**Background**
Hospital nurses and porters spend much of a shift carrying medicines, samples and small supplies between pharmacy, laboratory and wards. We want a self-driving delivery robot: a lockable cabinet that is loaded by staff, finds its own way indoors and hands its load only to the right person. We sell to hospitals through equipment dealers, whose technicians do the servicing. We expect to build 200 a year.

**Goals**
- Carry 30 kg: 15 kg on each of two levels, each taking a box 240 mm wide, 280 deep and 180 high.
- Drive at 1.2 m/s, climb 5° ramps and hold there without power. Cross a 10 mm sill from rest, fully loaded.
- Turn on the spot within a 0.8 m circle.
- Run 8 hours on a charge, and recharge itself.
- Open by itself after a code or card is shown, for people with full hands. Stay locked if power fails.
- Stop before stairs, on touching anything, and at a stop button. A dead robot can be pushed aside by one person.
- Let a technician change the battery from behind, with the robot standing.

**Constraints**
- At most 600 mm wide, 700 long and 1,100 high; at most 65 kg empty.
- Whatever opens by itself may press on a hand at its leading edge with at most 50 N.
- Indoor floors; daily wiping with disinfectant; spills in the cabinet must not reach the electrics.
- It must fit our present wall dock, which meets the robot's back with two level contacts, 30 mm apart between centres, their middle 140 mm above the floor. The dock has an infrared beacon and charges at 6 A.
- A middle-priced product: cost matters, but not above reliability.
- We have a general machine shop, sheet metal and electronics benches and an assembly hall. Regular suppliers cast, mould, form, print, extrude, weld and coat, and we buy freely from catalogues.

---

**What the floor asks of the wheels**

I budget 55 kg empty, so 85 kg laden. On a 5° ramp gravity pulls with 85 × 9.81 × sin 5° = 73 N, and rolling adds perhaps 17 N. The sill is harder. A castor of 37.5 mm radius against a 10 mm step needs a push of 0.93 times its load. With about 212 N on the front castors, that is 197 N, through tyres that may grip at only 0.6.

Turning on the spot calls for two drive wheels near the middle, with castors before and behind. Six wheels on a rigid plate can leave a drive wheel hanging on an uneven floor. Sprung drive wheels fail on load: set to 300 N for the empty robot, they grip with 0.6 × 300 = 180 N when it is laden, too little for the sill. Set to 450 N, they leave only 90 N on four castors when empty.

So each side gets a rocker, with the drive wheel 72 mm before its pivot and the rear castor's contact 134 mm behind. The drive wheels then bear about half the weight, empty or laden, without springs. Rubber buffers end the travel at 4° of droop and 8° of bump. The foot of a 5° ramp needs 3.4° of droop forward and, with the castors swung round, 214 / 286 × 5° = 3.7° backward. More would let a pushed robot lean further.

**Drive between tyre and battery**

The battery belongs low and central. That leaves 121 mm between it and each tyre, too short for a motor, gearbox and brake in line. I choose 24 V hub motors with 173 mm tyres and built-in spring brakes.

- Ramp: 90 N × 0.0865 m / 2 = 3.9 N m a wheel, against 6 rated.
- Sill: the peak of 18 N m a wheel gives 416 N, so grip sets the limit.
- Speed: 160 rpm gives 1.45 m/s.
- Holding: 3.1 N m a wheel, against a 10 N m brake.

The axle block is milled aluminium, 34 wide. A cap with four M6 screws stands 1 mm clear of it, so the screws squeeze the axle's flats. The rocker turns on a hardened 12 mm pin in two polymer bushes 12 long. Each side bears about 311 N, of which 214 on a drive wheel that stands 60 mm outboard of the pin's middle. With the bushes 24 apart, the outer one takes 311 / 2 + 214 × 60 / 24 = 690 N, or 690 / (12 × 12) = 5 MPa.

**Three floors on posts**

A welded frame would need a fixture and straightening. Laser-cut plates on turned posts, each 157 long, need only screws. The base plate is 5 mm steel: it keeps weight low and takes threads. Above it lies a 4 mm steel shelf for the electronics, then a 4 mm aluminium deck. Four 20 × 20 extrusions carry a 4 mm aluminium head plate. The front castors hang under folded 5 mm steel bridges.

**Seeing legs, walls and stairs**

A lidar on the roof would miss a footstool. I put it in a slot between skirt and cabinet, 316 to 347 mm up. The cabinet's weight passes through a neck behind it, almost wholly in its blind sector. Depth cameras look out of the skirt and over the door, and each side has a pod with a range sensor.

Two stair sensors beside the lidar dip 28° and see the floor about 570 mm ahead of the front castors. Braking at 2.2 m/s², my estimate for the laden robot, takes 1.2² / 4.4 = 0.33 m, which leaves 0.57 − 0.33 = 0.24 m. At the motors' full 1.45 m/s it would take 0.48 m and leave only 0.09 m, so the servo drive must be limited to 1.2 m/s, a setting the model doesn't show yet. The sensors stop the drive by wire. Ribbon switches inside the rubber bumper do the same, and each bars only its own direction, so the robot can back away from what it touched.

**A door that shuts its own seal**

Two drawers would need two locks and two drives, and a roller shutter has grooves that are hard to wipe. One hinged door serves both levels. The sponge seal pushes back with about 15 N at the door's middle, 0.181 m from the hinge: 2.7 N m. A 1 N m worm motor on the hinge pin would not close it. Through a 45 mm crank and a link to a 55 mm arm, the levers at the shut end are 11.0 and 33.5 mm, so 1 N m becomes 3.0 N m at the door, and the motor's peak of 2 N m leaves a margin for friction.

A clutch set to 3 N m guards the gears. Even then the free edge, 0.35 m out, presses with only 3 × 33.5 / 11.0 / 0.35 = 26 N. Gooseneck arms of 7075 aluminium swing the door round the side shell's edge. At 105° the upper arm meets a hardened stop pin, so a knock that pushes the open door further spares the linkage. A spring-out bolt locks without power; the motor holds the door shut while the solenoid draws it.

**A bay to wipe out**

The bay is 1 mm stainless sheet, folded and spot-welded, its seams filled with silicone: 290 wide, 435 high, 315 deep. A pan at the threshold catches spills. The shelf must be lifted 4 mm before it slides out, so braking can't throw it against the door.

**Skins for two hundred a year**

Injection moulds for panels this large would not be repaid. The shells are 2.5 mm ABS, vacuum formed over bucks and routed. That asks for draft and soft corners. The skirt is parted into front and rear halves, so that the rear one comes off for service. Small blocks whose one face follows the skin are sintered nylon, bonded in jigs, so hardly any screws show. Brackets are folded 2 or 3 mm sheet. The bumper is pressed EPDM.

**Power, cables and stopping**

The bought 25.6 V, 30 Ah pack holds 768 Wh; at 90 W that is 8.5 hours. The dock's 6 A refill it in about 5. Computers, servo drive, sensors and touch screen are bought; two circuit boards are our own.

Motor leads loop from the axles with slack for the rockers. A trunk climbs through the neck and beside the bay to the head plate. The door's light lead follows the upper hinge arm. The top cover's leads are 230 to 240 long, so they can be plugged in while it is held clear. The stop button's two contacts brake the drive at once and then let the spring brakes close. A release button lifts the brakes, from a small reserve battery if the pack is dead.

**Building it up, and getting the battery out**

Rockers are built on the bench and screwed to the base plate. Then come battery, electronics shelf, deck, bay, door, head plate and shells. For service, two screws free the rear skirt, which slides back off two studs. One plug and two more screws free the charger unit, and the pack, once unplugged, slides out on a tray that lifts it 1.4 mm clear of the bumper.

**Check against the brief**

- Boxes: met. The tightest places are 272 mm between the upper flanges of the shelf's guides and 206 mm under its front lip.
- Load: not shown. Stress and sag of the 1 mm shelf, guides and bay floor under 15 kg a level have to be worked out.
- Size: met, 532 × 618 × 999 mm. Turning circle: met, about 0.67 m.
- Mass: 55 kg by estimate, to be weighed.
- Speed, ramp and holding: met by calculation.
- Sill from rest: to be tested. With load shift I estimate a need of 213 N against 215 N of grip at the front castors, and 216 against 233 at the rear ones. On a wet floor, or backward, it needs a run-up, which misses the brief and stays open (point 5).
- Eight hours: not shown. A new pack gives 8.5 hours, but only if the assumed 90 W is right, which has to be measured over a shift; one that has lost over 6% falls short.
- Dock: spacing and height met, contacts 30 apart at 140 mm, with a beacon receiver below them. Their faces lie 21 mm inside the bumper's rear, so the dock's reach is to be tested, as is finding it.
- Door: opens under power after a code or card, met; locked without power, met; 26 N at the free edge, met. The gap beside the hinge, missed: its lever is shorter, and at 40 mm I expect up to 3 × 33.5 / 11.0 / 0.04 = 228 N, still to be measured.
- Stairs: met forward by calculation, with 0.24 m to spare at 1.2 m/s; braking on a wet floor is to be tested. The rear drop sensors look straight down, so it may only creep backward. They see an edge as little as 57 mm before a rear castor reaches it; the speed that allows is still to be worked out.
- Stop button: met, either contact brakes the drive at once and cuts its supply after 0.7 s. Touch: met for upright obstacles, which meet the bumper first, with the contact force to be tested; missed for a table's edge, which touches only skirt or cabinet and must be seen by cameras and range sensors.
- Pushing aside: met while the release button is held, with perhaps 17 N on the level, laden.
- Battery change: met, the 110 mm wide pack leaves between posts 118 mm apart. Wiping and spills: to be tested.
- Cost: not costed.

One more weakness stays open. Striking a square 10 mm sill at full speed, laden, may bring castor bridges, castor arms and base plate to first yield. Known sills can be taken slowly, but not unknown ones, so these pieces must be recalculated and thickened before release. A backward push of about 38 N at 0.9 m also lifts the empty robot's front castors, until the droop stops meet at 4° of lean. I don't accept that before I know the push that overturns it.

Next come these changes and tests. The model below has none of the changes, and points 1 to 4 and 7 hold up its release.

1. Hinge gap: a flexible finger guard that bridges it at every door angle. How it folds, how it is fixed to door and side shell, and how much it drags on the door's motor have to be worked out.
2. Tipping: work out and test the push that overturns the robot, with the castors swung either way.
3. Stairs: limit the servo drive to 1.2 m/s forward, work out and set its creeping speed backward, and test the braking on a wet floor.
4. Table edges: upright ribbon switches around skirt and cabinet, wired like the bumper's. Their places beside the door, and the ways for their leads, have to be worked out.
5. Sill: tyres of softer rubber, to be tested laden on a hospital floor. A grip of 0.7 would give 215 × 0.7 / 0.6 = 251 N against the 213 N needed. If it still fails wet or backward, it needs larger castors.
6. Eight hours: a 36 Ah pack, if one fits; at 80% capacity it gives 36 × 25.6 × 0.8 / 90 = 8.2 hours, if the measured draw bears out the 90 W.
7. Strength: recalculate and thicken castor bridges, castor arms and base plate for an unknown sill at full speed, and work out the bay's shelf, guides and floor under 15 kg a level.

design.py (build123d, millimetres) builds the pieces and their assembly, and ends with product, the parts list, where each made piece names the folder of its shop programs. Part 1 of 4:

FILE: design.py
"""Hospital delivery robot: a locking cabinet with a powered door on a two-wheel base with load-sharing rockers. The door faces -y."""
import math
from functools import cache

from build123d import *


SIDES = (-1, 1)  # left, right
CUT, KEEP = Mode.SUBTRACT, Mode.INTERSECT
UP, DOWN, FRONT, BACK, LEFT, RIGHT = (0, 0, 1), (0, 0, -1), (0, -1, 0), (0, 1, 0), (-1, 0, 0), (1, 0, 0)
CLEAR = {3: 3.4, 4: 4.5, 5: 5.5, 6: 6.6}  # ISO 273 clearance holes
PITCH = {3: 0.5, 4: 0.7, 5: 0.8, 6: 1}
CLINCH = {3: (4.2, 6.3, 1.5), 4: (5.4, 7.9, 2)}  # self-clinching nuts: shank, body, height


def grid(dx, dy, x=0, y=0):
    """The corners of a rectangle about x, y."""
    return [(x + i * dx / 2, y + j * dy / 2) for i in SIDES for j in SIDES]


def pairs(*points):
    """Each point on the left and on the right."""
    return [(s * p[0], *p[1:]) for s in SIDES for p in points]


def polar(r, angle, about=(0, 0)):
    return about[0] + r * math.cos(math.radians(angle)), about[1] + r * math.sin(math.radians(angle))


# ---- Skin. Rows: height, half width, reach to the front, reach to the back, fullness (2 round, 7 nearly square)
SKIRT = ((30, 259, 331, 287, 3.55), (60, 256, 318, 280, 3.25), (120, 251, 291, 265, 2.68), (180, 248, 268, 253, 2.3),
         (240, 245, 253, 246, 2.08), (316, 242, 243, 242, 2), (340, 241, 241, 241, 2))
CABINET = ((340, 243, 243, 243, 2), (385, 243, 243, 243, 2), (430, 234, 230, 235, 2.17), (500, 218, 207, 220, 2.85),
           (580, 203, 190, 207, 4.2), (670, 196, 182, 202, 5.6), (800, 197, 177, 215, 6), (1000, 203, 172, 252, 7))
WALL, GLAZING, BOND, TAPE, SEAM = 2.5, 2, 0.15, 0.2, 0.6  # shell, lenses, glue line, bonding tape, gap between shells
HEM_Z, SLOT_Z, COLLAR_Z, FOOT_Z, WAIST_R = 60, 316, 347, 368, 243
NECK_R, NECK_TIP, NECK_ANGLE = 236, -160, 36
NECK_Z = SLOT_Z + 0.5
BUMPER = ((1, 33), (7, 37), (10, 46), (8, 55), (3, 59.6))  # stand-out from the hem, height
BUMPER_IN, RIBBON_T, RIBBON_H, RIBBON_Z = -12, 3.5, 12, 40
RIBBON_LEAD = (254.4, -96, RIBBON_Z + 4.5)  # the front switch's lead; the rear one's lies opposite
RIBBON_END, RIBBON_GAP = 8, 12  # past the lead, and between the two switches
PANEL_HALF, PANEL_Z, PANEL_BACK, PANEL_R = 79, 77, -166, 3.5
LENS = ((80, 77), (99, 77), (123, 218), (80, 218))
LAMP_SLOT = ((84, 88), (96, 88), (109, 198), (84, 198))
LAMP_STRIP, LAMP_LEAD = (90, 143), (90, 182)
GRILLE_X, GRILLE_TOP, GRILLE_PITCH, SLIT = 98, 307, 9, 4
GRILLE_ENDS = (155, 155, 155, 155, 154, 151, 148, 144, 139, 132)
SONAR_Z, SONAR_D, BASE_CAMERA_Z = 224, 20, 254
VENT_Z, VENT_W, VENTS = 242, 90, 7
DOOR_HALF, DOOR_Z, DOOR_GAP = 171, 391, 2.5
DOOR_TOP = ((DOOR_HALF, 894), (72, 916), (59, 896), (0, 905))
VISOR, VISOR_Z = ((69, 924), (56, 902), (0, 911)), 916
CAMERA_WINDOW = ((42, 921), (42, 906), (0, 912.5))
SIDE_X = DOOR_HALF + DOOR_GAP
BAND_Z, BAND_H, BAND_SLOT, CHANNEL = 676, 24, 20, 9
BAND_SWELL = ((62, 12), (40, 18), (0, 27))
BADGE = ((41, 9), (0, 20))
DOOR_SLOT, SIDE_SLOT = (-167, 167), (-152, 158)  # ends of the light slots behind the band
DOOR_STRIP, SIDE_STRIP = (-163, 163), (-145, 155)
DOOR_LEAD_X, BAND_LEAD_Y = -110, 85
RIM = ((-172, 925), (120, 968))  # the top's lower edge: its front, and where it levels out
ROOF = ((-55, 962), (93, 997))  # the screen's slope, likewise
ROOF_ROW, ROOF_Y, RIM_H, RIM_OUT = (124, 138, 138, 10), 66, 8, 3
SCREEN_W, SCREEN_D, SCREEN_Y = 212, 120, 5
SCANNER_AT, SCANNER_W, SCANNER_D = (155, 13), 48, 64
READER_Y, READER_HOLE = 150, 52
MIC_HOLES = [(35 * (k - 1.5), -112) for k in range(4)]
POD_Y, POD_Z, POD_R, POD_X = 46, 835, 50, 238  # centre and radius of the round end, outer face
POD_RIDGE, POD_RISE, POD_FALL = 884, 0.28, 1.1  # the shoulder: its lower edge, and its slopes along y and x
POD_FLARE = ((195, 17), (200, 9), (203, 3), (206, 0))  # x, spread of the root
POD_WINDOW, POD_WINDOW_UP, POD_WINDOW_R = (207, 229), 22, 4
POD_LENS, POD_LENS_AT = (84, 22), 33
SERVICE_W, SERVICE_H, SERVICE_RIM, BUTTON_Z = 186, 42, 5, 936
REAR_VENTS = [(20 * k, z) for z in (560, 885) for k in range(-4, 5)]
JIG_D = 3.2  # holes by which a trimming fixture holds a shell; band, badge and visor hide them
DOOR_JIG = grid(44, 34, y=BAND_Z)
BAND_JIG = [*pairs((30, BAND_Z)), (0, BAND_Z - 13), (0, BAND_Z + 13)]
BROW_JIG = pairs((49, 907), (57, 918))

# ---- Chassis
BASE_Z, BASE_T, BRIDGE_T, DECK_T, POST_L, POST_D, END_TAP = 36, 5, 5, 4, 157, 16, 16
BASE_TOP = BASE_Z + BASE_T
SHELF_Z = BASE_TOP + POST_L
SHELF_TOP = SHELF_Z + DECK_T
DECK_Z = SHELF_TOP + POST_L
DECK_TOP = DECK_Z + DECK_T
HEAD_Z = 900
HEAD_TOP = HEAD_Z + DECK_T
SHELF_HALF, SHELF_R, SHELF_EAR_Y, DECK_R = 163, 234, 86, 236
AXLE_Y, WHEEL_X, WHEEL_R, TYRE_W, AXLE_D, AXLE_FLATS = -12, 200, 86.5, 48, 16, 14
CASTOR_H, CASTOR_R, TRAIL, CASTOR_HOLES, SWING = 100, 37.5, 30, grid(46, 46), 70
CASTOR_X, CASTOR_FRONT, CASTOR_BACK = 140, -196, 164
CASTORS = pairs((CASTOR_X, CASTOR_FRONT), (CASTOR_X, CASTOR_BACK))
# On each side a rocker carries the drive wheel and the rear castor. The drive wheels bear 53% of the weight, empty or laden.
PIVOT_Y, PIVOT_Z, PIVOT_D, PIVOT_SPIGOT, PIVOT_WASHER = 60, 56, 12, 9, (17, 6.4, 3)
ROCKERS = [Pos(s * CASTOR_X, PIVOT_Y, PIVOT_Z) for s in SIDES]
AXLE_REACH, CASTOR_REACH = AXLE_Y - PIVOT_Y, CASTOR_BACK - PIVOT_Y
BLOCK_W, BLOCK_NOSE, BLOCK_STEP, BLOCK_TAIL, BLOCK_CHIN, BLOCK_BOSS, BLOCK_TOP = 34, -98, -42, 24, 6.7, 12, CASTOR_H - PIVOT_Z  # from the pivot
CAP_L, CAP_T, CAP_Z, CAP_HOLES = 48, 20, 89, grid(18, 34)
CASTOR_ARM_T, CASTOR_ARM_HOLES, CASTOR_ARM_TAP = 10, grid(18, 40, y=-9), 17
PIVOT_L, CHEEK_T, CHEEK_SCREWS, CHEEK_DOWELS, CHEEK_TAP = BLOCK_W + 2.2, 10, (-13, 13), (-22, 22), 12.5
CHEEK_X, PIVOT_SPIGOT_L = (PIVOT_L + CHEEK_T) / 2, CHEEK_T - 0.5
BUFFER_D, BUFFER_H, DROOP_REACH, BUMP_REACH, STOP_POST_L = 20, 15, -86, -65, 63
DROOP, BUMP = math.degrees(math.asin(BLOCK_CHIN / (BUFFER_D / 2 - DROOP_REACH))), 8  # all six wheels stay down over a ridge of 13; more droop would let a pushed robot lean further
BRIDGE_W, BRIDGE_L, BRIDGE_HOLES, BRIDGE_TOP = 60, 208, grid(36, 190), CASTOR_H + BRIDGE_T
CASTOR_PLACES = [Location((x, y, 0), (0, 0, 0 if y > 0 else math.copysign(135, x))) for x, y in CASTORS]
BRIDGES = CASTOR_PLACES[::2]
FRONT_POSTS, UPPER_POSTS = pairs((45, -218)), pairs((100, -50), (125, 135))
REAR_POSTS, SIDE_POSTS = pairs((67, 208)), pairs((CASTOR_X, -62), (195, 100))  # the battery slides out between the rear ones
LOWER_POSTS = FRONT_POSTS + REAR_POSTS + SIDE_POSTS
COLLAR_POSTS = pairs((175, 25), (70, 190))
BATTERY, BATTERY_HOLES, BATTERY_EAR = (110, 320, 130), grid(36, 338), 3
TRAY_W, TRAY_TOP_W, TRAY_L, TRAY_H = 116, 80, 316, 20  # the pack slides out on it, over the bumper
TRAY_HOLES, BATTERY_STOP = grid(102, 240), Pos(0, AXLE_Y - BATTERY[1] / 2, BASE_TOP)
RESERVE, RESERVE_AT, RESERVE_HOLES = (38, 72, 38), (140, 56), [(0, -41), (0, 41)]
DROPS = [Location((s * x, y, BASE_TOP), (0, 0, s * turn)) for x, y, turn in ((133, -277, 15), (124, 251, -13)) for s in SIDES]  # for turning, reversing and creeping
DROP_HOLES = pairs((19, 0))
PILLAR_H, PILLAR_D, SPIGOT, SPIGOT_L = 21, 12, 8, BASE_T - 0.2
STUD_NECK, STUD_NECK_L, STUD_HEAD_L = 7, 6, 3
FIT, LEAD_IN = 0.04, 0.5  # play of a running shaft or grip of a pressed one; chamfer of turned ends
BRACKET = 2  # sheet of all small brackets
CHARGE_Y, CHARGE_Z, CHARGE_T, CHARGE_BLOCK, CHARGE_FEET = 241, 140, 3, (120, 56, 24), pairs((88, -15))
APRON_H, APRON_OUT, APRON_Y, APRON_FLOOR, APRON_T, CHARGE_EAR_X = 34, 8, -44, 18, 3, 72
CONTACT, CONTACT_PITCH, CONTACT_HOLES = (104, 12, 13), 30, pairs((45, 0))
CHARGE_HOLES, FOOT_HOLES = pairs((20, 0)), pairs((22, -16))
COMPUTER, COMPUTER_Y, COMPUTER_HOLES = (130, 95, 42), -88, grid(142, 70)
DRIVE, DRIVE_Y, DRIVE_HOLES = (126, 97, 31), 132, grid(140, 70)
POWER_BOARD, POWER_AT, POWER_HOLES = (150, 90), (0, 28), grid(140, 80) + [(0, 0)]
PCB, BOARD_LIFT = 1.6, 8
LIDAR_Y, LIDAR_Z, LIDAR_D, LIDAR_HOLES = -190, 272, 44, pairs((30, 8))
MAST_Y, CAMERA_HOLES = -205, pairs((22.5, 0))
STAIR_AT, STAIR_DIP, STAIR_TOE, STAIR_HOLES = (60, 12), 28, 8, pairs((14.5, 0))  # each stair sensor sees the floor 570 ahead of its castor
SPEAKER_Z, SPEAKER_HOLES, FAN_HOLES = 268, grid(42, 42), grid(50, 50)
SPEAKER_STANDS = [Rot(0, 0, 180 + 33 * s) * Pos(0, 222, SHELF_TOP) for s in SIDES]
FAN_STAND, CHARGE_STAND = Pos(0, 214, SHELF_TOP), Pos(0, CHARGE_Y, BASE_TOP)
MAST_STAND = Pos(0, MAST_Y, SHELF_TOP)
GROMMET_HOLE, LEAD_X = 30, 108
SHELF_WAYS = [*pairs((LEAD_X, 110), (112, -125), (100, 172)), (-112, 5)]
TRUNK = (167, 104)
HEAD_WAYS = [*pairs(TRUNK), (70, -50)]

# ---- Cabinet
CABINET_POSTS = pairs((167, -55), (167, 135))
LINER, BAY_HALF, BAY_FRONT, BAY_BACK, LIP = 1, 145, -150.5, 165, 12
BAY_Z, BAY_TOP, BAY_SHELF_Z = DECK_TOP + 60, HEAD_Z - 40, 645  # outer faces of floor and ceiling
BAY_D, BAY_Y, BAY_MID = BAY_BACK - BAY_FRONT, (BAY_BACK + BAY_FRONT) / 2, (BAY_Z + BAY_TOP) / 2
LINER_H = BAY_TOP - BAY_Z + 2 * (LIP - LINER)
BAY_POSTS = pairs((95, -92), (95, 107))
JAMB_HALF, THRESHOLD_HALF, FOOT_BLOCK_H, ARM_WAY_X = 173, 182, 18, -116
SHELF_D, SHELF_CATCH = BAY_D - 6, 4
INNER_Y, INNER_T, INNER_HALF = -156, 2, 153
HINGE, DOOR_SWING, ARM_R, ARM_W, ARM_T, ARM_ANGLE = (-181, -130), 105, 55, 11, 8, 52.5
SPOKE_ANGLE, SPOKE_W, STOP_PIN_D, STOP_REACH = 88, 14, 12, 24
STOP_PIN = polar((SPOKE_W + STOP_PIN_D) / 2, SPOKE_ANGLE - DOOR_SWING - 90, polar(STOP_REACH, SPOKE_ANGLE - DOOR_SWING, HINGE))
LOW_ARM_Z, TOP_ARM_Z, PIN_D, KEEPER_Z, KEEPER_T = 393, 875, 8, 879, 4
ARM_HOLES, KEEPER_HOLES = [(-126, -162.5), (-76, -162.5)], [(106, -162.5), (128, -162.5)]
RIB_HALF, RIB_T, RIB_H = 138, 8, 32
INNER_HOLES = [(x, z) for z in (LOW_ARM_Z + ARM_T + 25, TOP_ARM_Z - 27) for x in (-115, 0, 115)]
CRANK_R, CRANK_Z, CRANK_T, LINK_L, LINK_T, LINK_EYE = 45, 889, 8, 150, 5, 5.03
ARM_PIN = polar(ARM_R, ARM_ANGLE, HINGE)
CRANK_PIN = (ARM_PIN[0], ARM_PIN[1] + LINK_L)
CRANK_ANGLE = math.degrees(math.asin((ARM_PIN[1] - HINGE[1]) / CRANK_R))
CRANK = polar(-CRANK_R, CRANK_ANGLE, CRANK_PIN)
MOTOR_HOLES = grid(33, 18, x=8.5)
END_SWITCHES = [polar(36, s * (CRANK_ANGLE + 13), CRANK) for s in SIDES]  # each sees the crank's leading edge
STOP_BAR_T, STOP_BAR_HOLES = 8, [(-156, -128), (-177, -108)]
STOP_PIN_L = HEAD_Z - STOP_BAR_T - TOP_ARM_Z + LEAD_IN
LOCK_AT, LOCK_HOLES, BOLT_STROKE, KEEPER_PLAY = (114, -128), [(-12, 20), (-42, 20)], 10, 1.5
HEAD_BOARD, HEAD_BOARD_AT, HEAD_BOARD_HOLES = (130, 68), (-75, 152), grid(120, 58)
ROUTER, ROUTER_AT, ROUTER_HOLES = (56, 50, 24), (62, 160), [(-18, -30), (18, 30)]
CAMERA_STAND = Location((0, -139, HEAD_TOP), (0, 0, 180))
HEAD_CAMERA_Z, CAMERA_DIP, CAMERA_FEET = 925, 20, pairs((30, -16))  # it looks down, and sees the floor from 0.8 m on
GASKET_T, GASKET_GAP = 4, 2.8  # closed-cell foam, free and fitted
SEAL = ((4.5, 0), (9.5, 0), (9.5, 2), (1.6, 5.4), (0.4, 2.7))  # the door's lip seal: away from the opening, off the frame
SEAL_W, SEAL_H = 2 * BAY_HALF + 4, BAY_TOP - BAY_Z + 2  # its opening
SERVICE_Y, BUTTON_PITCH = 226, 42
SERVICE_STAND, SERVICE_FEET = Pos(0, SERVICE_Y, HEAD_TOP), pairs((62, -16))
LUG_X, HOOK_X, HOOK_Y, HOOK_SLIDE = 80, 70, -88, 7
CRADLE_W, CRADLE_FEET, VESA = 100, pairs((35, -88), (35, 102)), grid(75, 75)  # VESA 75
PANEL_PC = (235, 143, 20)
FOOT_R = 224
FOOT_ANGLES = {"Sill": (-110, -70), "Left shell": (160, 195), "Right shell": (20, -15), "Rear cover": (65, 115)}
LUG_W, LUG_T, LUG_REACH, SKIRT_REACH = 22, 6, 14, 23
SCREEN_TILT = math.degrees(math.atan2(ROOF[1][1] - ROOF[0][1], ROOF[1][0] - ROOF[0][0]))

TIES = {name: Plane(point, x_dir=along, z_dir=up).location for name, point, along, up in (  # cable tie mounts
    ("right bridge", (172, -158, BRIDGE_TOP), RIGHT, UP), ("battery", (-80, 75, SHELF_Z), BACK, DOWN),
    ("left light, under the shelf", (-88, -200, SHELF_Z), BACK, DOWN), ("right light, under the shelf", (88, -200, SHELF_Z), BACK, DOWN),
    ("left light", (-124, -80, SHELF_TOP), BACK, UP), ("right light", (124, -80, SHELF_TOP), BACK, UP),
    ("left of the board", (-86, 68, SHELF_TOP), BACK, UP), ("right of the board", (86, 68, SHELF_TOP), BACK, UP),
    ("left of the drive", (-86, 140, SHELF_TOP), BACK, UP), ("right of the drive", (86, 140, SHELF_TOP), BACK, UP),
    ("by the lidar", (-56, -180, SHELF_TOP), BACK, UP), ("trunk", (95, 119, HEAD_TOP), RIGHT, UP), ("right side", (95, 94, HEAD_TOP), RIGHT, UP),
    ("trunk's end", (28, 119, HEAD_TOP), RIGHT, UP), ("beside the screen", (64, -2, HEAD_TOP), BACK, UP),
    ("door drive", (-92, 76, HEAD_TOP), BACK, UP), ("under the screen", (0, 35, HEAD_TOP), RIGHT, UP), ("head camera", (-124, -104, HEAD_TOP), (0.5, -1, 0), UP),
    ("on the liner", (-BAY_HALF - LINER, 30, 790), BACK, LEFT), ("by the hinge", (-BAY_HALF - LINER, -84, 790), BACK, LEFT),
    ("right bumper", (100, -88, SHELF_TOP), BACK, UP), ("left bridge", (-172, -158, BRIDGE_TOP), RIGHT, UP),
    ("left bumper", (-100, -88, SHELF_TOP), BACK, UP), ("charger", (-16, CHARGE_Y - CHARGE_T, 120), RIGHT, FRONT))}


# ---- Features that many pieces share

def slab(x0, x1, y0, y1, z0, z1):
    return Solid.make_box(x1 - x0, y1 - y0, z1 - z0, Plane((x0, y0, z0)))


def pad(width, depth, z0, z1, r=0, at=(0, 0), mode=Mode.ADD):
    """A rectangle with round corners, extruded from z0 to z1."""
    with BuildSketch(Plane.XY.offset(z0)) as plan:
        with Locations(at):
            RectangleRounded(width, depth, r) if r else Rectangle(width, depth)
    extrude(plan.sketch, amount=z1 - z0, mode=mode)


def boss(d, z0, z1, points=((0, 0),), plane=Plane.XY, mode=Mode.ADD):
    """Circles on a plane, extruded from z0 to z1."""
    with BuildSketch(plane.offset(z0)) as plan:
        with Locations(*points):
            Circle(d / 2)
    extrude(plan.sketch, amount=z1 - z0, mode=mode)


def holes(d, points=((0, 0),), z0=-1100, z1=1100, plane=Plane.XY):
    boss(d, z0, z1, points, plane, CUT)


def tapped(d, depth, mouth):
    """A blind thread below the plane of its mouth; the core hole goes three pitches deeper."""
    holes(d, z0=-depth, z1=0, plane=mouth)
    holes(d - PITCH[d], z0=-depth - 3 * PITCH[d], z1=0, plane=mouth)


def hexagon(flats, z0, z1, mode=Mode.ADD):
    with BuildSketch(Plane.XY.offset(z0)) as plan:
        RegularPolygon(flats / 2, 6, major_radius=False)
    extrude(plan.sketch, amount=z1 - z0, mode=mode)


def folded(line, t, width, plane=Plane.YZ):
    """Sheet along a centre line, bent at an inner radius of one thickness."""
    with BuildSketch(plane) as section:
        with BuildLine():
            FilletPolyline(*line, radius=1.5 * t)
        trace(line_width=t)
    extrude(section.sketch, amount=width / 2, both=True)


def outline(points, r=0):
    """A polygon with round corners."""
    area = sum(a[0] * b[1] - a[1] * b[0] for a, b in zip(points, [*points[1:], points[0]]))
    with BuildSketch(mode=Mode.PRIVATE) as shape:
        Polygon(*(points if area > 0 else points[::-1]), align=None)
        if r:
            fillet(shape.vertices(), r)
    return shape.sketch


def both_halves(points):
    """The right half of an outline, and back along the left."""
    return [*points, *[(-x, y) for x, y in reversed(points) if x]]


def window(x0, x1, y0, y1, r=3):
    return outline([(x0, y0), (x1, y0), (x1, y1), (x0, y1)], r)


def prism(sketch, toward):
    """An outline, as seen from the front, the right or above, drawn from the robot's middle out through the skin."""
    plane = {FRONT: Plane.XZ, BACK: Plane.XZ, RIGHT: Plane.YZ, UP: Plane.XY}[toward]
    return [Solid.extrude(plane * face, Vector(toward) * 1100) for face in sketch.faces()]


def facing(point, way):
    """A place with its z axis along way."""
    return Plane(point, z_dir=way).location


def spots(places, points):
    """Where the holes of a piece fall in plan, for each of its places."""
    return [tuple((place * Pos(*p)).position)[:2] for place in places for p in points]


# ---- The skin

def row_at(rows, z):
    """A row at any height, on curves that pass through the given rows and never overshoot."""
    rates = [[(v - u) / (b[0] - a[0]) for u, v in zip(a, b)] for a, b in zip(rows, rows[1:])]
    slopes = [rates[0], *([2 * p * q / (p + q) if p * q > 0 else 0 for p, q in zip(a, b)] for a, b in zip(rates, rates[1:])), rates[-1]]
    k = min(max(sum(r[0] <= z for r in rows) - 1, 0), len(rows) - 2)
    h = rows[k + 1][0] - rows[k][0]
    t = (z - rows[k][0]) / h
    return [(1 + 2 * t) * (1 - t) ** 2 * a + t * (1 - t) ** 2 * h * p + t * t * (3 - 2 * t) * b + t * t * (t - 1) * h * q
            for a, b, p, q in zip(rows[k], rows[k + 1], slopes[k], slopes[k + 1])][1:]


def plan_point(row, turn):
    half, front, back, n = row
    c, s = polar(1, turn)
    k = (abs(c) ** n + abs(s) ** n) ** (-1 / n)
    return half * k * c, (back if s > 0 else front) * k * s


def skin_point(rows, z, turn, out=0):
    def at(z, turn):
        return Vector(*plan_point(row_at(rows, z), turn), z)
    normal = (at(z, turn + 0.1) - at(z, turn - 0.1)).cross(at(z + 1, turn) - at(z - 1, turn)).normalized()
    return at(z, turn) + Vector(normal.X, normal.Y) * (out / (1 - normal.Z ** 2))


def ring(point, count=60):
    """A closed curve through point(turn), starting at the back."""
    points = [point(90 + 360 * k / count) for k in range(count)]
    return Wire([Edge.make_spline(points, periodic=True, parameters=list(range(count + 1)))])


@cache
def skin(rows, out=0):
    """The skirt or the cabinet as one solid, grown by out."""
    heights = [rows[0][0] + (rows[-1][0] - rows[0][0]) * k / (2 * len(rows)) for k in range(2 * len(rows) + 1)]
    return Solid.make_loft([ring(lambda turn: skin_point(rows, z, turn, out)) for z in heights])


def layer(rows, sketch, toward, inner=-WALL, outer=0):
    """What lies within an outline between two depths of the skin."""
    with BuildPart(mode=Mode.PRIVATE) as part:
        add(prism(sketch, toward))
        add(skin(rows, outer), mode=KEEP)
        add(skin(rows, inner), mode=CUT)
    return part.part


def pierce(solid, start, way):
    """Where a line from inside leaves a solid, and the normal there."""
    hits = solid.find_intersection_points(Axis(start, way))
    return max(hits, key=lambda hit: hit[0].dot(Vector(way)))


def level_ring(rows, z, out, height):
    """The skin's outline at z, grown in plan and laid at another height."""
    def point(turn):
        p = skin_point(rows, z, turn)
        return p + (skin_point(rows, z, turn, 1) - p).normalized() * out + Vector(0, 0, height - z)
    return ring(point)


def ramp(line, y):
    """The height of a slope that levels out in a blend."""
    (y0, z0), (y1, z1) = line
    before = max(y1 - y, 0) if abs(y - y1) > 20 else (y1 + 20 - y) ** 2 / 80
    return z1 - before * (z1 - z0) / (y1 - y0)


def over_slope(line, lift=0):
    """All that lies over such a slope, seen from the right."""
    knee = line[1][0]
    a, b, c, d, e = [(y, ramp(line, y) + lift) for y in (-300, knee - 20, knee, knee + 20, 300)]
    with BuildSketch(mode=Mode.PRIVATE) as shape:
        with BuildLine():
            ThreePointArc(b, c, d)
            Polyline(d, e, (300, 1200), (-300, 1200), a, b)
        make_face()
    return shape.sketch


def above(line, lift=0):
    return Solid.extrude(Plane.YZ.offset(-300) * over_slope(line, lift).face(), (600, 0, 0))


@cache
def roof(out=0):
    """The hipped top as one solid, grown by out; its rim runs on downward."""
    def eave(turn, out):
        y = skin_point(CABINET, RIM[1][1], turn).Y
        return skin_point(CABINET, ramp(RIM, y), turn, RIM_OUT + out) + Vector(0, 0, RIM_H + 0.75 * out)

    def hip(turn):
        x, y = plan_point(ROOF_ROW, turn)
        ridge = Vector(x, y + ROOF_Y, ramp(ROOF, y + ROOF_Y) + 1.03 * out)
        return ridge + (ridge - eave(turn, out)) * 0.4

    def level(p, z):
        return Vector(p.X, p.Y, z)
    rings = [ring(lambda t: level(eave(t, out + 3), 905)), ring(lambda t: eave(t, out)), ring(hip), ring(lambda t: level(hip(t), 1050))]
    with BuildPart(mode=Mode.PRIVATE) as part:
        add(Solid.make_loft(rings, ruled=True))
        fillet(part.edges().filter_by(lambda e: e.is_closed).sort_by(SortBy.LENGTH)[-2], 4.5 + out)
        add(above(ROOF, 1.015 * out), mode=CUT)
    return part.part


def lug_place(rows, start, way, reach, gap=BOND):
    """The place of a block's screw hole, with x pointing at the shell that it is bonded to."""
    point, normal = pierce(skin(rows, -WALL), start, way)
    out = Vector(normal.X, normal.Y).normalized()
    return Plane(point - out * (reach + gap), x_dir=out).location


@cache
def lug_places(kind):
    z = BASE_TOP + PILLAR_H
    return {
        "skirt side": lambda: [lug_place(SKIRT, (0, y, z), (s, 0, 0), SKIRT_REACH, 0.42) for y in (-116, 106) for s in SIDES],
        "skirt front": lambda: [lug_place(SKIRT, (0, 0, z), FRONT, SKIRT_REACH)],
        "side": lambda: [lug_place(CABINET, (0, y, HEAD_TOP), (s, 0, 0), LUG_REACH) for s in SIDES for y in (-80, 72)],
        "rear": lambda: [lug_place(CABINET, (120 * s, 0, HEAD_TOP), BACK, LUG_REACH, 0.3) for s in SIDES],
        "brow": lambda: [lug_place(CABINET, (112 * s, 0, HEAD_TOP), FRONT, LUG_REACH, 0.25) for s in SIDES],
    }[kind]()


@cache
def rear_skirt_screws():
    """The places on the rear skirt's outside where it is screwed to the charge block."""
    return [facing(*pierce(skin(SKIRT), (s * CHARGE_EAR_X, 0, CHARGE_Z), BACK)) for s in SIDES]


def lamp_lead(side):
    """The socket on the back of an upright light."""
    return pierce(skin(SKIRT, 2 - CHANNEL), (side * LAMP_LEAD[0], 0, LAMP_LEAD[1]), FRONT)[0]


def band_lead(start, way):
    return pierce(skin(CABINET, 2 - CHANNEL), (*start, BAND_Z), way)[0]


@cache
def sonar_place():
    point, normal = pierce(skin(SKIRT, TAPE + GLAZING), (0, 0, SONAR_Z), FRONT)
    return Plane(point, x_dir=RIGHT, z_dir=normal).location


@cache
def mic_place():
    point, normal = pierce(roof(-WALL), (0, MIC_HOLES[0][1], HEAD_TOP + 5), UP)
    return Plane(point - normal * BOND, x_dir=RIGHT, z_dir=normal).location


SCREEN_PLACE = Location((0, SCREEN_Y, ramp(ROOF, SCREEN_Y)), (SCREEN_TILT, 0, 0)) * Pos(0, 0, -WALL - GASKET_GAP - PANEL_PC[2])
SHOULDER = Plane((POD_X, POD_Y, POD_RIDGE), x_dir=(0, 1, POD_RISE), z_dir=(POD_FALL, -POD_RISE, 1))
POD_LIGHT = SHOULDER.shift_origin(SHOULDER.from_local_coords((6, POD_LENS_AT)))


def pod_light(side):
    """The middle of a pod's lens, with z pointing out of it."""
    o, x, z = [Vector(side * v.X, v.Y, v.Z) for v in (POD_LIGHT.origin, POD_LIGHT.x_dir, POD_LIGHT.z_dir)]
    return Plane(o, x_dir=x, z_dir=z).location


# ---- Outlines that the shells are routed to

def door_outline(grow=0):
    with BuildSketch(mode=Mode.PRIVATE) as shape:
        add(outline(both_halves([(DOOR_HALF, DOOR_Z), *DOOR_TOP]), 6))
        if grow:
            offset(amount=grow)
    return shape.sketch


def brow_outline():
    top = RIM[0][1] - SEAM - 0.3
    with BuildSketch(mode=Mode.PRIVATE) as shape:
        add(outline(both_halves([(SIDE_X - SEAM, DOOR_TOP[0][1] + DOOR_GAP), (SIDE_X - SEAM, top + 1.3), (140, top)])))
        add(door_outline(DOOR_GAP), mode=CUT)
    return shape.sketch


def about_band(upper, r):
    """An outline that is symmetric about the middle of the light band."""
    top = both_halves([(x, BAND_Z + h) for x, h in upper])
    with BuildSketch(mode=Mode.PRIVATE) as shape:
        add(outline(top + [(x, 2 * BAND_Z - z) for x, z in reversed(top)]))
        fillet(shape.vertices().filter_by(lambda v: abs(v.X) < upper[0][0] - 1), 60)
        fillet(shape.vertices().filter_by(lambda v: abs(v.X) > upper[0][0] - 1), r)
    return shape.sketch


def door_band_outline():
    return about_band([(DOOR_HALF, BAND_H / 2), *BAND_SWELL], 1)


def band_slot(ends, grow=0):
    return window(ends[0] - grow, ends[1] + grow, BAND_Z - BAND_SLOT / 2 - grow, BAND_Z + BAND_SLOT / 2 + grow)


def handed(points, side, r=2.5):
    return outline([(side * x, z) for x, z in points], r)


def neck_outline(inset):
    rise = math.tan(math.radians(NECK_ANGLE))
    tip = NECK_TIP + inset / math.cos(math.radians(NECK_ANGLE))
    with BuildSketch(mode=Mode.PRIVATE) as shape:
        add(Face(Wire.make_circle(NECK_R - inset)).rotate(Axis.Z, -90))
        add(outline(both_halves([(0, tip), (300, tip + 300 * rise), (300, 300)])), mode=KEEP)
        fillet(shape.vertices(), 22 - inset)
    return shape.sketch


def lidar_notch():
    r = LIDAR_D / 2 + 1.5
    with BuildSketch(mode=Mode.PRIVATE) as shape:
        with Locations((0, LIDAR_Y + 35)):
            SlotCenterToCenter(70, 2 * r, rotation=90)
    return shape.sketch


def skirt_opening():
    """The way through the skirt's top for posts, trunk and lidar"""
    with BuildSketch(mode=Mode.PRIVATE) as shape:
        add(neck_outline(12))
        add(lidar_notch())
    return shape.sketch


def grille_slits():
    """The ends of each slit's centre line, and its height."""
    return [(s * (GRILLE_X + SLIT / 2), s * (end - SLIT / 2), GRILLE_TOP - k * GRILLE_PITCH) for s in SIDES for k, end in enumerate(GRILLE_ENDS)]


def vent_slits():
    return [(-VENT_W / 2, VENT_W / 2, VENT_Z + (k - VENTS // 2) * GRILLE_PITCH) for k in range(VENTS)]


def slits(rows):
    with BuildSketch(mode=Mode.PRIVATE) as shape:
        for a, b, z in rows:
            with Locations(((a + b) / 2, z)):
                SlotCenterToCenter(abs(b - a), SLIT)
    return shape.sketch


def sensor_window():
    """Behind the black panel, for ultrasonic sensor, camera and stair sensors"""
    return outline(both_halves([(50, SONAR_Z - 18), (50, BASE_CAMERA_Z + 2), (PANEL_HALF - 4, BASE_CAMERA_Z + 2), (PANEL_HALF - 4, BASE_CAMERA_Z + 28)]), 6)


def charge_window():
    w, h = CHARGE_BLOCK[0] / 2 + 1.5, CHARGE_BLOCK[1] / 2 + 1.5
    return window(-w, w, CHARGE_Z - h - APRON_H, CHARGE_Z + h, 7.5)


def service_window(grow=0):
    w, h = SERVICE_W / 2 + grow, SERVICE_H / 2 + grow
    return window(-w, w, BUTTON_Z - h, BUTTON_Z + h, 10 + grow)


def camera_window():
    return outline(both_halves(CAMERA_WINDOW), 3)


def screen_window():
    return window(-SCREEN_W / 2, SCREEN_W / 2, SCREEN_Y - SCREEN_D / 2, SCREEN_Y + SCREEN_D / 2)


def scanner_window(grow=0):
    (x, y), w, d = SCANNER_AT, SCANNER_W / 2 + grow, SCANNER_D / 2 + grow
    return window(x - w, x + w, y - d, y + d, max(3 + grow, 1))


def side_outline():
    """The top edge follows the rim; the front edge is cut back to a land, over which the door's edge swings."""
    jamb = [(pierce(skin(CABINET, -WALL), (SIDE_X, 0, z), FRONT)[0].Y - 0.9, z) for z in range(FOOT_Z - 8, 950, 20)]
    with BuildSketch(mode=Mode.PRIVATE) as shape:
        with BuildLine():
            Spline(*jamb)
            Polyline(jamb[-1], (jamb[-1][0], 990), (232, 990), (232, jamb[0][1]), jamb[0])
        make_face()
        add(over_slope(RIM, -SEAM), mode=CUT)
    return shape.sketch


# ---- Shells

def skirt_body(out=0, r=5):
    with BuildPart(mode=Mode.PRIVATE) as part:
        add(skin(SKIRT, out))
        add(slab(-400, 400, -400, 400, SLOT_Z + out, 400), mode=CUT)
        fillet(part.faces().sort_by(Axis.Z)[-1].edges(), r + out)
    return part.part


def make_front_skirt():
    with BuildPart() as part:
        add(skirt_body())
        add(slab(-400, 400, -400, -SEAM / 2, HEM_Z, 400), mode=KEEP)  # the skirt parts into two halves
        add(skirt_body(-WALL), mode=CUT)
        add(prism(skirt_opening(), UP), mode=CUT)
        openings = [slits(grille_slits()), sensor_window(), *[handed(LAMP_SLOT, s) for s in SIDES]]
        add([solid for opening in openings for solid in prism(opening, FRONT)], mode=CUT)
    return part.part


def make_rear_skirt():
    with BuildPart() as part:
        add(skirt_body())
        add(slab(-400, 400, SEAM / 2, 400, HEM_Z, 400), mode=KEEP)
        add(skirt_body(-WALL), mode=CUT)
        add(prism(skirt_opening(), UP), mode=CUT)
        add(prism(slits(vent_slits()), BACK) + prism(charge_window(), BACK), mode=CUT)
        for place in rear_skirt_screws():
            holes(CLEAR[4], z0=-2 * WALL, z1=WALL, plane=Plane(place))
    return part.part


def make_sensor_panel():
    with BuildPart() as part:
        add(skirt_body(TAPE + GLAZING, PANEL_R))
        add(slab(-PANEL_HALF, PANEL_HALF, -400, PANEL_BACK, PANEL_Z, 400), mode=KEEP)
        add(skirt_body(TAPE, PANEL_R), mode=CUT)
        add(prism(lidar_notch(), UP), mode=CUT)
        holes(SONAR_D, z0=-10, z1=10, plane=Plane(sonar_place()))
    return part.part


def make_skirt_lens(side):
    with BuildPart() as part:
        add(layer(SKIRT, handed(LENS, side), FRONT, BOND, BOND + GLAZING))
    return part.part


def make_lamp_housing(side):
    with BuildPart() as part:
        with BuildSketch(mode=Mode.PRIVATE) as rim:
            add(handed(LAMP_SLOT, side))
            offset(amount=4)
        add(layer(SKIRT, rim.sketch, FRONT, -CHANNEL, -WALL - BOND))
        add(layer(SKIRT, handed(LAMP_SLOT, side), FRONT, 2 - CHANNEL), mode=CUT)
        holes(10, [(side * LAMP_LEAD[0], LAMP_LEAD[1])], plane=Plane.XZ)
    return part.part


def make_lamp_strip(side):
    x, z = side * LAMP_STRIP[0], LAMP_STRIP[1]
    with BuildPart() as part:
        add(layer(SKIRT, window(x - 4, x + 4, z - 50, z + 50, 0), FRONT, 2.1 - CHANNEL, 4 - CHANNEL))
    return part.part


def make_bumper():
    """A rubber rim on the base plate's edge. Its nose hangs free over a groove, and a touch presses it on a ribbon switch."""
    def plug(*steps):
        return Solid.make_loft([level_ring(SKIRT, HEM_Z, out, z) for out, z in steps], ruled=len(steps) == 2)
    with BuildPart() as part:
        add(plug(*BUMPER))
        add(plug((BUMPER_IN, BASE_Z), (BUMPER_IN - 0.5, HEM_Z + 1)), mode=CUT)
        add(plug((-4.5, BUMPER[0][1] - 1), (-4.8, BASE_TOP)), mode=CUT)
        low, top = BUMPER[0][1] - 1, RIBBON_Z + RIBBON_H
        add(plug((RIBBON_T + 0.5, low), (RIBBON_T + 0.1, top)).cut(plug((-0.5, low - 1), (-0.1, top + 1))), mode=CUT)
        for s in SIDES:
            with BuildSketch(Plane.YZ.offset(s * (RIBBON_LEAD[0] + 1))):  # ways for the switches' leads
                with Locations((RIBBON_LEAD[1], RIBBON_Z)):
                    Trapezoid(9, 18, 87)
            extrude(amount=-22 * s, mode=CUT)
    return part.part


def make_ribbon_switch(way):
    """One runs round the front (way -1), the other round sides and back"""
    right, left = [RIBBON_LEAD[1] + s * (RIBBON_END + RIBBON_GAP / 2) + way * RIBBON_GAP / 2 for s in (1, -1)]
    with BuildPart() as part:
        band = Face(level_ring(SKIRT, HEM_Z, RIBBON_T, RIBBON_Z), [level_ring(SKIRT, HEM_Z, 0, RIBBON_Z)])
        extrude(band, amount=RIBBON_H, dir=UP)
        add(prism(outline([(300, right), (0, right), (0, left), (-300, left), (-300, 400 * way), (300, 400 * way)]), UP), mode=KEEP)
    return part.part


def collar_body(inset=0, top=FOOT_Z):
    """The ring over the lidar slot, and the neck that closes the slot at the back."""
    draft = math.tan(math.radians(3))
    with BuildPart(mode=Mode.PRIVATE) as neck:
        loft([Plane.XY.offset(z) * neck_outline(inset + (COLLAR_Z - z) * draft) for z in (NECK_Z + inset, COLLAR_Z + 6)], ruled=True)
        fillet(neck.faces().sort_by(Axis.Z)[0].edges(), 5 - inset)
    with BuildPart(mode=Mode.PRIVATE) as part:
        with BuildSketch(Plane.XZ):
            low, high = [(WAIST_R - inset - (FOOT_Z - z) * draft, z) for z in (COLLAR_Z + inset, top)]
            Polygon((0, low[1]), low, high, (0, top), align=None)
        revolve(axis=Axis.Z)
        fillet(part.faces().sort_by(Axis.Z)[0].edges(), 5 - inset)
        add(neck.part)
    return part.part


COLLAR_HOLES = [(POST_D + 2, UPPER_POSTS), (CLEAR[4], COLLAR_POSTS), (36, [TRUNK])]


def make_collar():
    with BuildPart() as part:
        add(collar_body())
        add(collar_body(WALL, FOOT_Z + 1), mode=CUT)
        for d, points in COLLAR_HOLES:
            holes(d, points)
    return part.part


POD_WAY = 44  # the pod's wires pass here, and its sensor comes out


@cache
def make_right_shell():
    with BuildPart() as part:
        add(skin(CABINET))
        add(slab(SIDE_X, 300, -300, 300, FOOT_Z + SEAM, 990), mode=KEEP)  # it parts from brow and sill in line with the door
        add(skin(CABINET, -WALL), mode=CUT)
        add(prism(side_outline(), RIGHT), mode=KEEP)
        add(prism(band_slot(SIDE_SLOT), RIGHT) + prism(pod_way(), RIGHT), mode=CUT)
    return part.part


def pod_way():
    return window(POD_Y - POD_WAY / 2, POD_Y + POD_WAY / 2 + 6, POD_Z - POD_WAY / 2, POD_RIDGE + 14, 8)


def make_left_shell():
    with BuildPart() as part:
        mirror(make_right_shell(), about=Plane.YZ)
    return part.part


def make_rear_cover():
    with BuildPart() as part:
        add(layer(CABINET, window(SEAM - SIDE_X, SIDE_X - SEAM, FOOT_Z + SEAM, RIM[1][1] - SEAM, 0), BACK))
        add(prism(service_window(), BACK), mode=CUT)
        holes(SLIT, REAR_VENTS, plane=Plane.XZ)
    return part.part


def make_service_frame():
    """It is bonded round the rear cover's window, and presses a gasket on the service panel"""
    with BuildPart() as part:
        extrude(Plane.XZ.offset(-SERVICE_Y - GASKET_GAP) * (service_window(SERVICE_RIM) - service_window()), amount=30, dir=BACK)
        add(skin(CABINET, -WALL - BOND), mode=KEEP)
    return part.part


def make_seam_strip(side):
    """It sticks inside a side shell's rear edge, and laps behind the rear cover"""
    with BuildPart() as part:
        add(layer(CABINET, window(SIDE_X - 6, SIDE_X + 6, FOOT_Z + 2, RIM[1][1] - 2, 0), BACK, -WALL - TAPE - 2, -WALL - TAPE))
    return on_side(part.part, side)


def make_sill():
    with BuildPart() as part:
        add(layer(CABINET, window(SEAM - SIDE_X, SIDE_X - SEAM, FOOT_Z + SEAM, DOOR_Z - DOOR_GAP, 0), FRONT))
    return part.part


def make_brow():
    with BuildPart() as part:
        add(layer(CABINET, brow_outline(), FRONT))
        add(prism(camera_window(), FRONT), mode=CUT)
        holes(JIG_D, BROW_JIG, plane=Plane.XZ)
    return part.part


def make_visor():
    with BuildPart() as part:
        extrude(outline(both_halves([(x, z - VISOR_Z) for x, z in VISOR]), 2.5), amount=GLAZING)
    return part.part


def visor_place():
    point, normal = pierce(skin(CABINET, BOND), (0, 0, VISOR_Z), FRONT)
    return Plane(point, x_dir=RIGHT, z_dir=normal).location


def make_door_skin():
    with BuildPart() as part:
        add(layer(CABINET, door_outline(), FRONT))
        add(prism(band_slot(DOOR_SLOT), FRONT), mode=CUT)
        holes(JIG_D, DOOR_JIG, plane=Plane.XZ)
    return part.part


def make_door_band():
    with BuildPart() as part:
        add(layer(CABINET, door_band_outline(), FRONT, BOND, BOND + GLAZING))
        holes(JIG_D, BAND_JIG, plane=Plane.XZ)
    return part.part


def make_badge():
    with BuildPart() as part:
        add(layer(CABINET, about_band(BADGE, 5), FRONT, BOND + GLAZING + TAPE, 5.5))
    return part.part


def on_side(shape, side):
    """A piece of the right side, or its mirror image."""
    with BuildPart(mode=Mode.PRIVATE) as part:
        add(shape) if side > 0 else mirror(shape, about=Plane.YZ)
    return part.part


def make_side_band(side):
    x = SIDE_X + (7 if side < 0 else 2)  # the door's edge swings over the left one's end
    front, back = [pierce(skin(CABINET, BOND + GLAZING / 2), (x, 0, BAND_Z), way)[0].Y for way in (FRONT, BACK)]
    with BuildPart() as part:
        add(slab(x, 300, front, back, BAND_Z - BAND_H / 2, BAND_Z + BAND_H / 2))
        add(skin(CABINET, BOND + GLAZING), mode=KEEP)
        add(skin(CABINET, BOND), mode=CUT)
    return on_side(part.part, side)


def make_door_channel():
    """It grows shallow at its ends, where the door swings past the side shell"""
    back = INNER_Y - 2
    with BuildPart() as part:
        add(layer(CABINET, band_slot(DOOR_SLOT, 4), FRONT, -CHANNEL, -WALL - BOND))
        add(slab(1 - DOOR_HALF, DOOR_HALF - 1, -300, back, 0, HEAD_Z), mode=KEEP)
        add(layer(CABINET, band_slot(DOOR_SLOT), FRONT, 2 - CHANNEL) & slab(-300, 300, -300, back - 1.2, 0, HEAD_Z), mode=CUT)
        holes(6, [(DOOR_LEAD_X, BAND_Z)], plane=Plane.XZ)
    return part.part


def make_side_channel(side):
    """It grows shallow at the front, where it passes the liner's jamb"""
    def outside(x):
        return prism(outline([(x, SIDE_SLOT[0] - 1.2), (300, SIDE_SLOT[0] - 1.2), (300, 300), (0, 300), (x, 0)]), UP)[0]
    with BuildPart() as part:
        add(layer(CABINET, band_slot(SIDE_SLOT, 4), RIGHT, -CHANNEL, -WALL - BOND))
        add(outside(JAMB_HALF + 0.6), mode=KEEP)
        add(layer(CABINET, band_slot(SIDE_SLOT), RIGHT, 2 - CHANNEL) & outside(JAMB_HALF + 1.8), mode=CUT)
        add(prism(window(BAND_LEAD_Y - 8, BAND_LEAD_Y + 8, BAND_Z - 5, BAND_Z + 5, 1), RIGHT), mode=CUT)
    return on_side(part.part, side)


def make_band_strip(ends, toward, side=1):
    with BuildPart() as part:
        add(layer(CABINET, window(*ends, BAND_Z - 4, BAND_Z + 4, 0), toward, 2.1 - CHANNEL, 4 - CHANNEL))
    return on_side(part.part, side)


def make_top_cover():
    with BuildPart() as part:
        add(roof())
        add(above(RIM), mode=KEEP)
        add(roof(-WALL), mode=CUT)
        add(prism(screen_window(), UP) + prism(scanner_window(), UP), mode=CUT)
        holes(READER_HOLE, [(0, READER_Y)])
        holes(SLIT, MIC_HOLES)
    return part.part


SCANNER_Z = 938  # the scanner's underside


def make_scanner_bezel():
    with BuildPart() as flange:
        extrude(Plane.XY.offset(SCANNER_Z + 12) * scanner_window(4), amount=60)
        add(roof(-WALL - BOND), mode=KEEP)
    with BuildPart() as part:
        extrude(Plane.XY.offset(SCANNER_Z - 2) * scanner_window(-0.3), amount=70)
        add(roof(0.6), mode=KEEP)
        add(flange.part)
        pad(38.4, 48.4, SCANNER_Z, 1000, 2, SCANNER_AT, CUT)
        pad(28, 38, HEAD_TOP, 1000, 2, SCANNER_AT, CUT)
    return part.part


def make_scanner():
    with BuildPart() as part:
        pad(38, 48, SCANNER_Z, 1000, 2, SCANNER_AT)
        point, normal = pierce(roof(), (*SCANNER_AT, SCANNER_Z), UP)
        split(bisect_by=Plane(point - normal * 0.5, z_dir=normal), keep=Keep.BOTTOM)
    return part.part


def pod_outline(x, grow):
    with BuildSketch(Plane.YZ.offset(x), mode=Mode.PRIVATE) as shape:
        with BuildLine():
            r = POD_R + grow
            ThreePointArc((POD_Y - r, POD_Z), (POD_Y, POD_Z - r), (POD_Y + r, POD_Z))
            Polyline((POD_Y + r, POD_Z), (POD_Y + r, 990), (POD_Y - r, 990), (POD_Y - r, POD_Z))
        make_face()
    return shape.sketch


def make_pod(side):
    with BuildPart() as room:
        extrude(pod_outline(190, -WALL), amount=POD_X - WALL - 190, dir=RIGHT)
        split(bisect_by=SHOULDER.offset(-7.5), keep=Keep.BOTTOM)
    with BuildPart() as root:
        loft([pod_outline(x, grow) for x, grow in POD_FLARE[:-1]] + [pod_outline(POD_FLARE[-1][0], -0.5)])
        split(bisect_by=SHOULDER.offset(-1), keep=Keep.BOTTOM)
    with BuildPart() as part:
        extrude(pod_outline(192, 0), amount=POD_X - 192, dir=RIGHT)
        split(bisect_by=SHOULDER, keep=Keep.BOTTOM)
        fillet(part.edges().filter_by(lambda e: e.center().X > 193), 4)
        add(root.part)
        add(room.part, mode=CUT)
        extrude(Plane.XZ.offset(-POD_Y) * window(*POD_WINDOW, POD_Z - 60, POD_Z + POD_WINDOW_UP, POD_WINDOW_R), amount=60, both=True, mode=CUT)
        with BuildSketch(POD_LIGHT):  # seat of the lens
            RectangleRounded(POD_LENS[0] + 0.4, POD_LENS[1] + 0.4, 2.2)
        extrude(amount=-GLAZING, mode=CUT)
        with BuildSketch(POD_LIGHT):  # lamp pocket
            Rectangle(POD_LENS[0] - 6, 12)
        extrude(amount=-5.5, mode=CUT)
        holes(6, z0=-14, z1=0, plane=POD_LIGHT)
        add(skin(CABINET, BOND), mode=CUT)
    return on_side(part.part, side)


def make_pod_window():
    """A strip bent hot to a U about x."""
    r, leg = POD_R - GLAZING / 2, POD_WINDOW_UP - 0.1
    with BuildPart() as part:
        with BuildSketch(Plane.YZ):
            with BuildLine():
                Line((-r, leg), (-r, 0))
                ThreePointArc((-r, 0), (0, -r), (r, 0))
                Line((r, 0), (r, leg))
            trace(line_width=GLAZING)
        extrude(amount=(POD_WINDOW[1] - POD_WINDOW[0]) / 2 - 0.1, both=True)
        fillet(part.edges().filter_by(Axis.Y).group_by(Axis.Z)[-1], POD_WINDOW_R)
    return part.part


def make_pod_lens():
    with BuildPart() as part:
        pad(*POD_LENS, -GLAZING, 0, 2)
    return part.part


# ---- Blocks that are bonded into the shells

def lean(rows, place, reach, z):
    """How far from a block's screw hole its shell lies, z above the block's underside."""
    frame = Plane(place)
    foot, high = [pierce(skin(rows, -WALL), frame.origin + Vector(0, 0, h), frame.x_dir)[0] for h in (0, z)]
    return reach + (high - foot).dot(frame.x_dir)


def make_skirt_block(kind):
    with BuildPart() as part:
        with BuildSketch(Plane.XZ):
            Polygon((-7, 0), (SKIRT_REACH, 0), (lean(SKIRT, lug_places(kind)[0], SKIRT_REACH, 18), 18), (8, 18), (-7, 10), align=None)
        extrude(amount=LUG_W / 2, both=True)
        holes(5, z0=0, z1=9)
    return part.part

def make_skirt_fork(side):
    """It slides forward under the head of a stud, so that the rear skirt comes off with the robot standing."""
    x, y = skirt_studs()[1]
    z, slot = BASE_TOP + PILLAR_H, STUD_NECK + 0.4
    with BuildPart() as part:
        pad(45, 26, z, z + STUD_NECK_L - 0.3, 2, (x + 12, y + 2))
        chamfer(part.faces().filter_by(Axis.Z).edges(), 1)
        pad(25, 26, z, z + 18, at=(x + 22.5, y + 2))
        add(skin(SKIRT, -WALL - BOND), mode=KEEP)
        holes(slot, [(x, y)])
        add(prism(Pos(x, y) * outline(both_halves([(slot / 2, 0), (slot / 2, -5), (slot / 2 + 3, -12)])), UP), mode=CUT)
    return on_side(part.part, side)


def make_shell_block(kind):
    """An angle that lies on the head plate; the brow's is stepped back where the door's top passes."""
    low, high = (9, 19) if kind == "brow" else (0, 20)
    a, b = [lean(CABINET, lug_places(kind)[0], LUG_REACH, z) for z in (low, high)]
    with BuildPart() as part:
        with BuildSketch(Plane.XZ):
            Polygon((-6, 0), *([(9, 0), (9, low - 2)] if low else []), (a, low), (b, high), (8, high), (5.5, LUG_T), (-6, LUG_T), align=None)
        extrude(amount=LUG_W / 2, both=True)
        holes(CLEAR[4])
    return part.part


def make_foot_block():
    """It stands on the deck, over a dowel or under a screw, and reaches over the collar to the shell's round foot."""
    face, step = WAIST_R - WALL - 0.1, FOOT_Z + 1 - DECK_TOP
    with BuildPart() as part:
        with BuildSketch(Plane.XZ):
            Polygon((-7, 0), (12, 0), (12, step), (20, step), (20, FOOT_BLOCK_H), (8, FOOT_BLOCK_H), (5.5, LUG_T), (-7, LUG_T), align=None)
        extrude(amount=15, both=True)
        with Locations((-FOOT_R, 0, FOOT_BLOCK_H / 2)):
            Cone(face + 0.9, face, FOOT_BLOCK_H, rotation=(0, 0, 180), mode=KEEP)
        holes(CLEAR[4])
        chamfer(part.edges().filter_by(GeomType.CIRCLE).sort_by(Axis.Z)[0], 0.8)
    return part.part


def make_cover_hook():
    """It hangs from the front hip through a slot in the head plate, and slides back under it; its shoulder stands on the plate."""
    def under(y):
        return pierce(roof(-WALL), (HOOK_X, HOOK_Y + y, HEAD_TOP + 5), UP)[0].Z - HEAD_Z - 0.12
    with BuildPart() as part:
        with BuildSketch(Plane.YZ):
            Polygon((-4, -5), (10, -5), (10, -1.2), (8, -0.2), (4, -0.2), (4, DECK_T), (14, DECK_T), (14, DECK_T + 3), (4, DECK_T + 12),
                    (4, under(4) - 8), (8, under(8) - 4), (8, under(8)), (-12, under(-12)), (-12, under(-12) - 3), (-4, under(-4) - 10), align=None)
        extrude(amount=8, both=True)
    return part.part


def make_cover_lug():
    """It hangs from the rear hip behind the service panel, whose screws draw the top home."""
    def under(y):
        return pierce(roof(-WALL), (LUG_X, SERVICE_Y - BRACKET + y, HEAD_TOP + 5), UP)[0].Z - BUTTON_Z - 0.25
    with BuildPart() as part:
        with BuildSketch(Plane.YZ):
            Polygon((-10, -8), (0, -8), (0, under(0)), (-16, under(-16)), (-16, under(-16) - 4), (-10, under(-10) - 12), align=None)
        extrude(amount=9, both=True)
        holes(5, z0=0, z1=8.5, plane=Plane.XZ)
    return part.part


def make_seam_tab():
    with BuildPart() as part:
        pad(18, 40, 0, INNER_T, 3)
    return part.part


def seam_tab_place(side):
    point, normal = pierce(skin(SKIRT, -WALL), (0, 0, 270), (side, 0, 0))
    return Plane(point - normal * 0.22, x_dir=normal.cross(Vector(UP)), z_dir=-normal).location


# ---- Chassis

def base_threads():
    return {6: spots(ROCKERS, [(0, DROOP_REACH)]), 5: spots(BRIDGES, BRIDGE_HOLES) + spots([CHARGE_STAND], CHARGE_FEET),
            4: spots([BATTERY_STOP], FOOT_HOLES) + spots([Pos(0, AXLE_Y)], TRAY_HOLES), 3: spots(DROPS, DROP_HOLES)}


def cheek_screws():
    return spots(ROCKERS, pairs(*[(CHEEK_X, y) for y in CHEEK_SCREWS]))


def cheek_dowels():
    """Two under each inner cheek set the wheel's toe."""
    return pairs(*[(CASTOR_X - CHEEK_X, PIVOT_Y + y) for y in CHEEK_DOWELS])


def skirt_pillars():
    return spots(lug_places("skirt side")[:2] + lug_places("skirt front"), [(0, 0)])


def skirt_studs():
    return spots(lug_places("skirt side")[2:], [(0, 0)])


def make_base_plate():
    with BuildPart() as part:
        extrude(Face(level_ring(SKIRT, HEM_Z, -5, 0)), amount=BASE_T, dir=UP)
        for s in SIDES:
            pad(TYRE_W + 10, 2 * WHEEL_R + 5, 0, BASE_T, 10, (s * WHEEL_X, AXLE_Y), CUT)
        for place in DROPS:
            extrude(place * window(-11, 11, -4, 4), amount=BASE_TOP, dir=DOWN, mode=CUT)
        holes(2 * SWING, CASTORS[::2])
        holes(2 * SWING + 6, CASTORS[1::2])
        holes(CLEAR[6], LOWER_POSTS)
        holes(CLEAR[5], cheek_screws())
        holes(DOWEL_SEAT, cheek_dowels())
        holes(SPIGOT, skirt_pillars() + skirt_studs())
        for d, points in base_threads().items():
            holes(d, points)
    return part.part


def shelf_threads():
    return {4: spots([*SPEAKER_STANDS, FAN_STAND, MAST_STAND], FOOT_HOLES) + spots([Pos(0, COMPUTER_Y)], COMPUTER_HOLES) + spots([Pos(0, DRIVE_Y)], DRIVE_HOLES),
            3: spots([Pos(*POWER_AT)], POWER_HOLES) + spots([Pos(*RESERVE_AT)], RESERVE_HOLES)}


def make_chassis_shelf():
    with BuildPart() as part:
        with BuildSketch():
            Circle(SHELF_R)
            add(outline(both_halves([(SHELF_HALF, -300), (SHELF_HALF, SHELF_EAR_Y - 20), (SHELF_HALF + 20, SHELF_EAR_Y), (300, SHELF_EAR_Y), (300, 300)])), mode=KEEP)
        extrude(amount=DECK_T)
        holes(36, spots([CHARGE_STAND], CHARGE_FEET))  # ways for a driver
        holes(CLEAR[6], LOWER_POSTS + UPPER_POSTS + spots(ROCKERS, [(0, BUMP_REACH)]))
        holes(GROMMET_HOLE, SHELF_WAYS)
        for d, points in shelf_threads().items():
            holes(d, points)
    return part.part


def foot_points(*shells):
    return [polar(FOOT_R, a) for shell in shells for a in FOOT_ANGLES[shell]]


DOWELS, DOWEL_SEAT = foot_points("Left shell", "Right shell", "Rear cover"), 3.97


def make_deck():
    with BuildPart() as part:
        boss(2 * DECK_R, 0, DECK_T)
        holes(CLEAR[6], UPPER_POSTS)
        holes(CLEAR[5], CABINET_POSTS + [HINGE])
        holes(CLEAR[4], COLLAR_POSTS + BAY_POSTS)
        holes(4, foot_points("Sill"))
        holes(DOWEL_SEAT, DOWELS)
        holes(GROMMET_HOLE, [TRUNK])
    return part.part


def make_post(length=POST_L):
    """A bar with an M6 thread in each end."""
    with BuildPart() as part:
        boss(POST_D, 0, length)
        chamfer(part.edges().filter_by(GeomType.CIRCLE), LEAD_IN)
        tapped(6, END_TAP, Plane.XY.offset(length))
        tapped(6, END_TAP, Plane((0, 0, 0), z_dir=DOWN))
    return part.part


def make_pivot_pin():
    """Hardened h6 shafting. Its spigots stand in the cheeks, which are drawn against its shoulders."""
    with BuildPart() as part:
        boss(PIVOT_D, 0, PIVOT_L)
        chamfer(part.edges().filter_by(GeomType.CIRCLE), LEAD_IN)
        boss(PIVOT_SPIGOT - FIT / 2, -PIVOT_SPIGOT_L, PIVOT_L + PIVOT_SPIGOT_L)
        ends = part.edges().filter_by(GeomType.CIRCLE).sort_by(Axis.Z)
        chamfer([ends[0], ends[-1]], LEAD_IN)
        tapped(6, END_TAP, Plane.XY.offset(PIVOT_L + PIVOT_SPIGOT_L))
        tapped(6, END_TAP, Plane((0, 0, -PIVOT_SPIGOT_L), z_dir=DOWN))
    return part.part


CHEEK_FOOT, CHEEK_DOWEL_HOLE = BASE_TOP - PIVOT_Z, (4.1, 5)
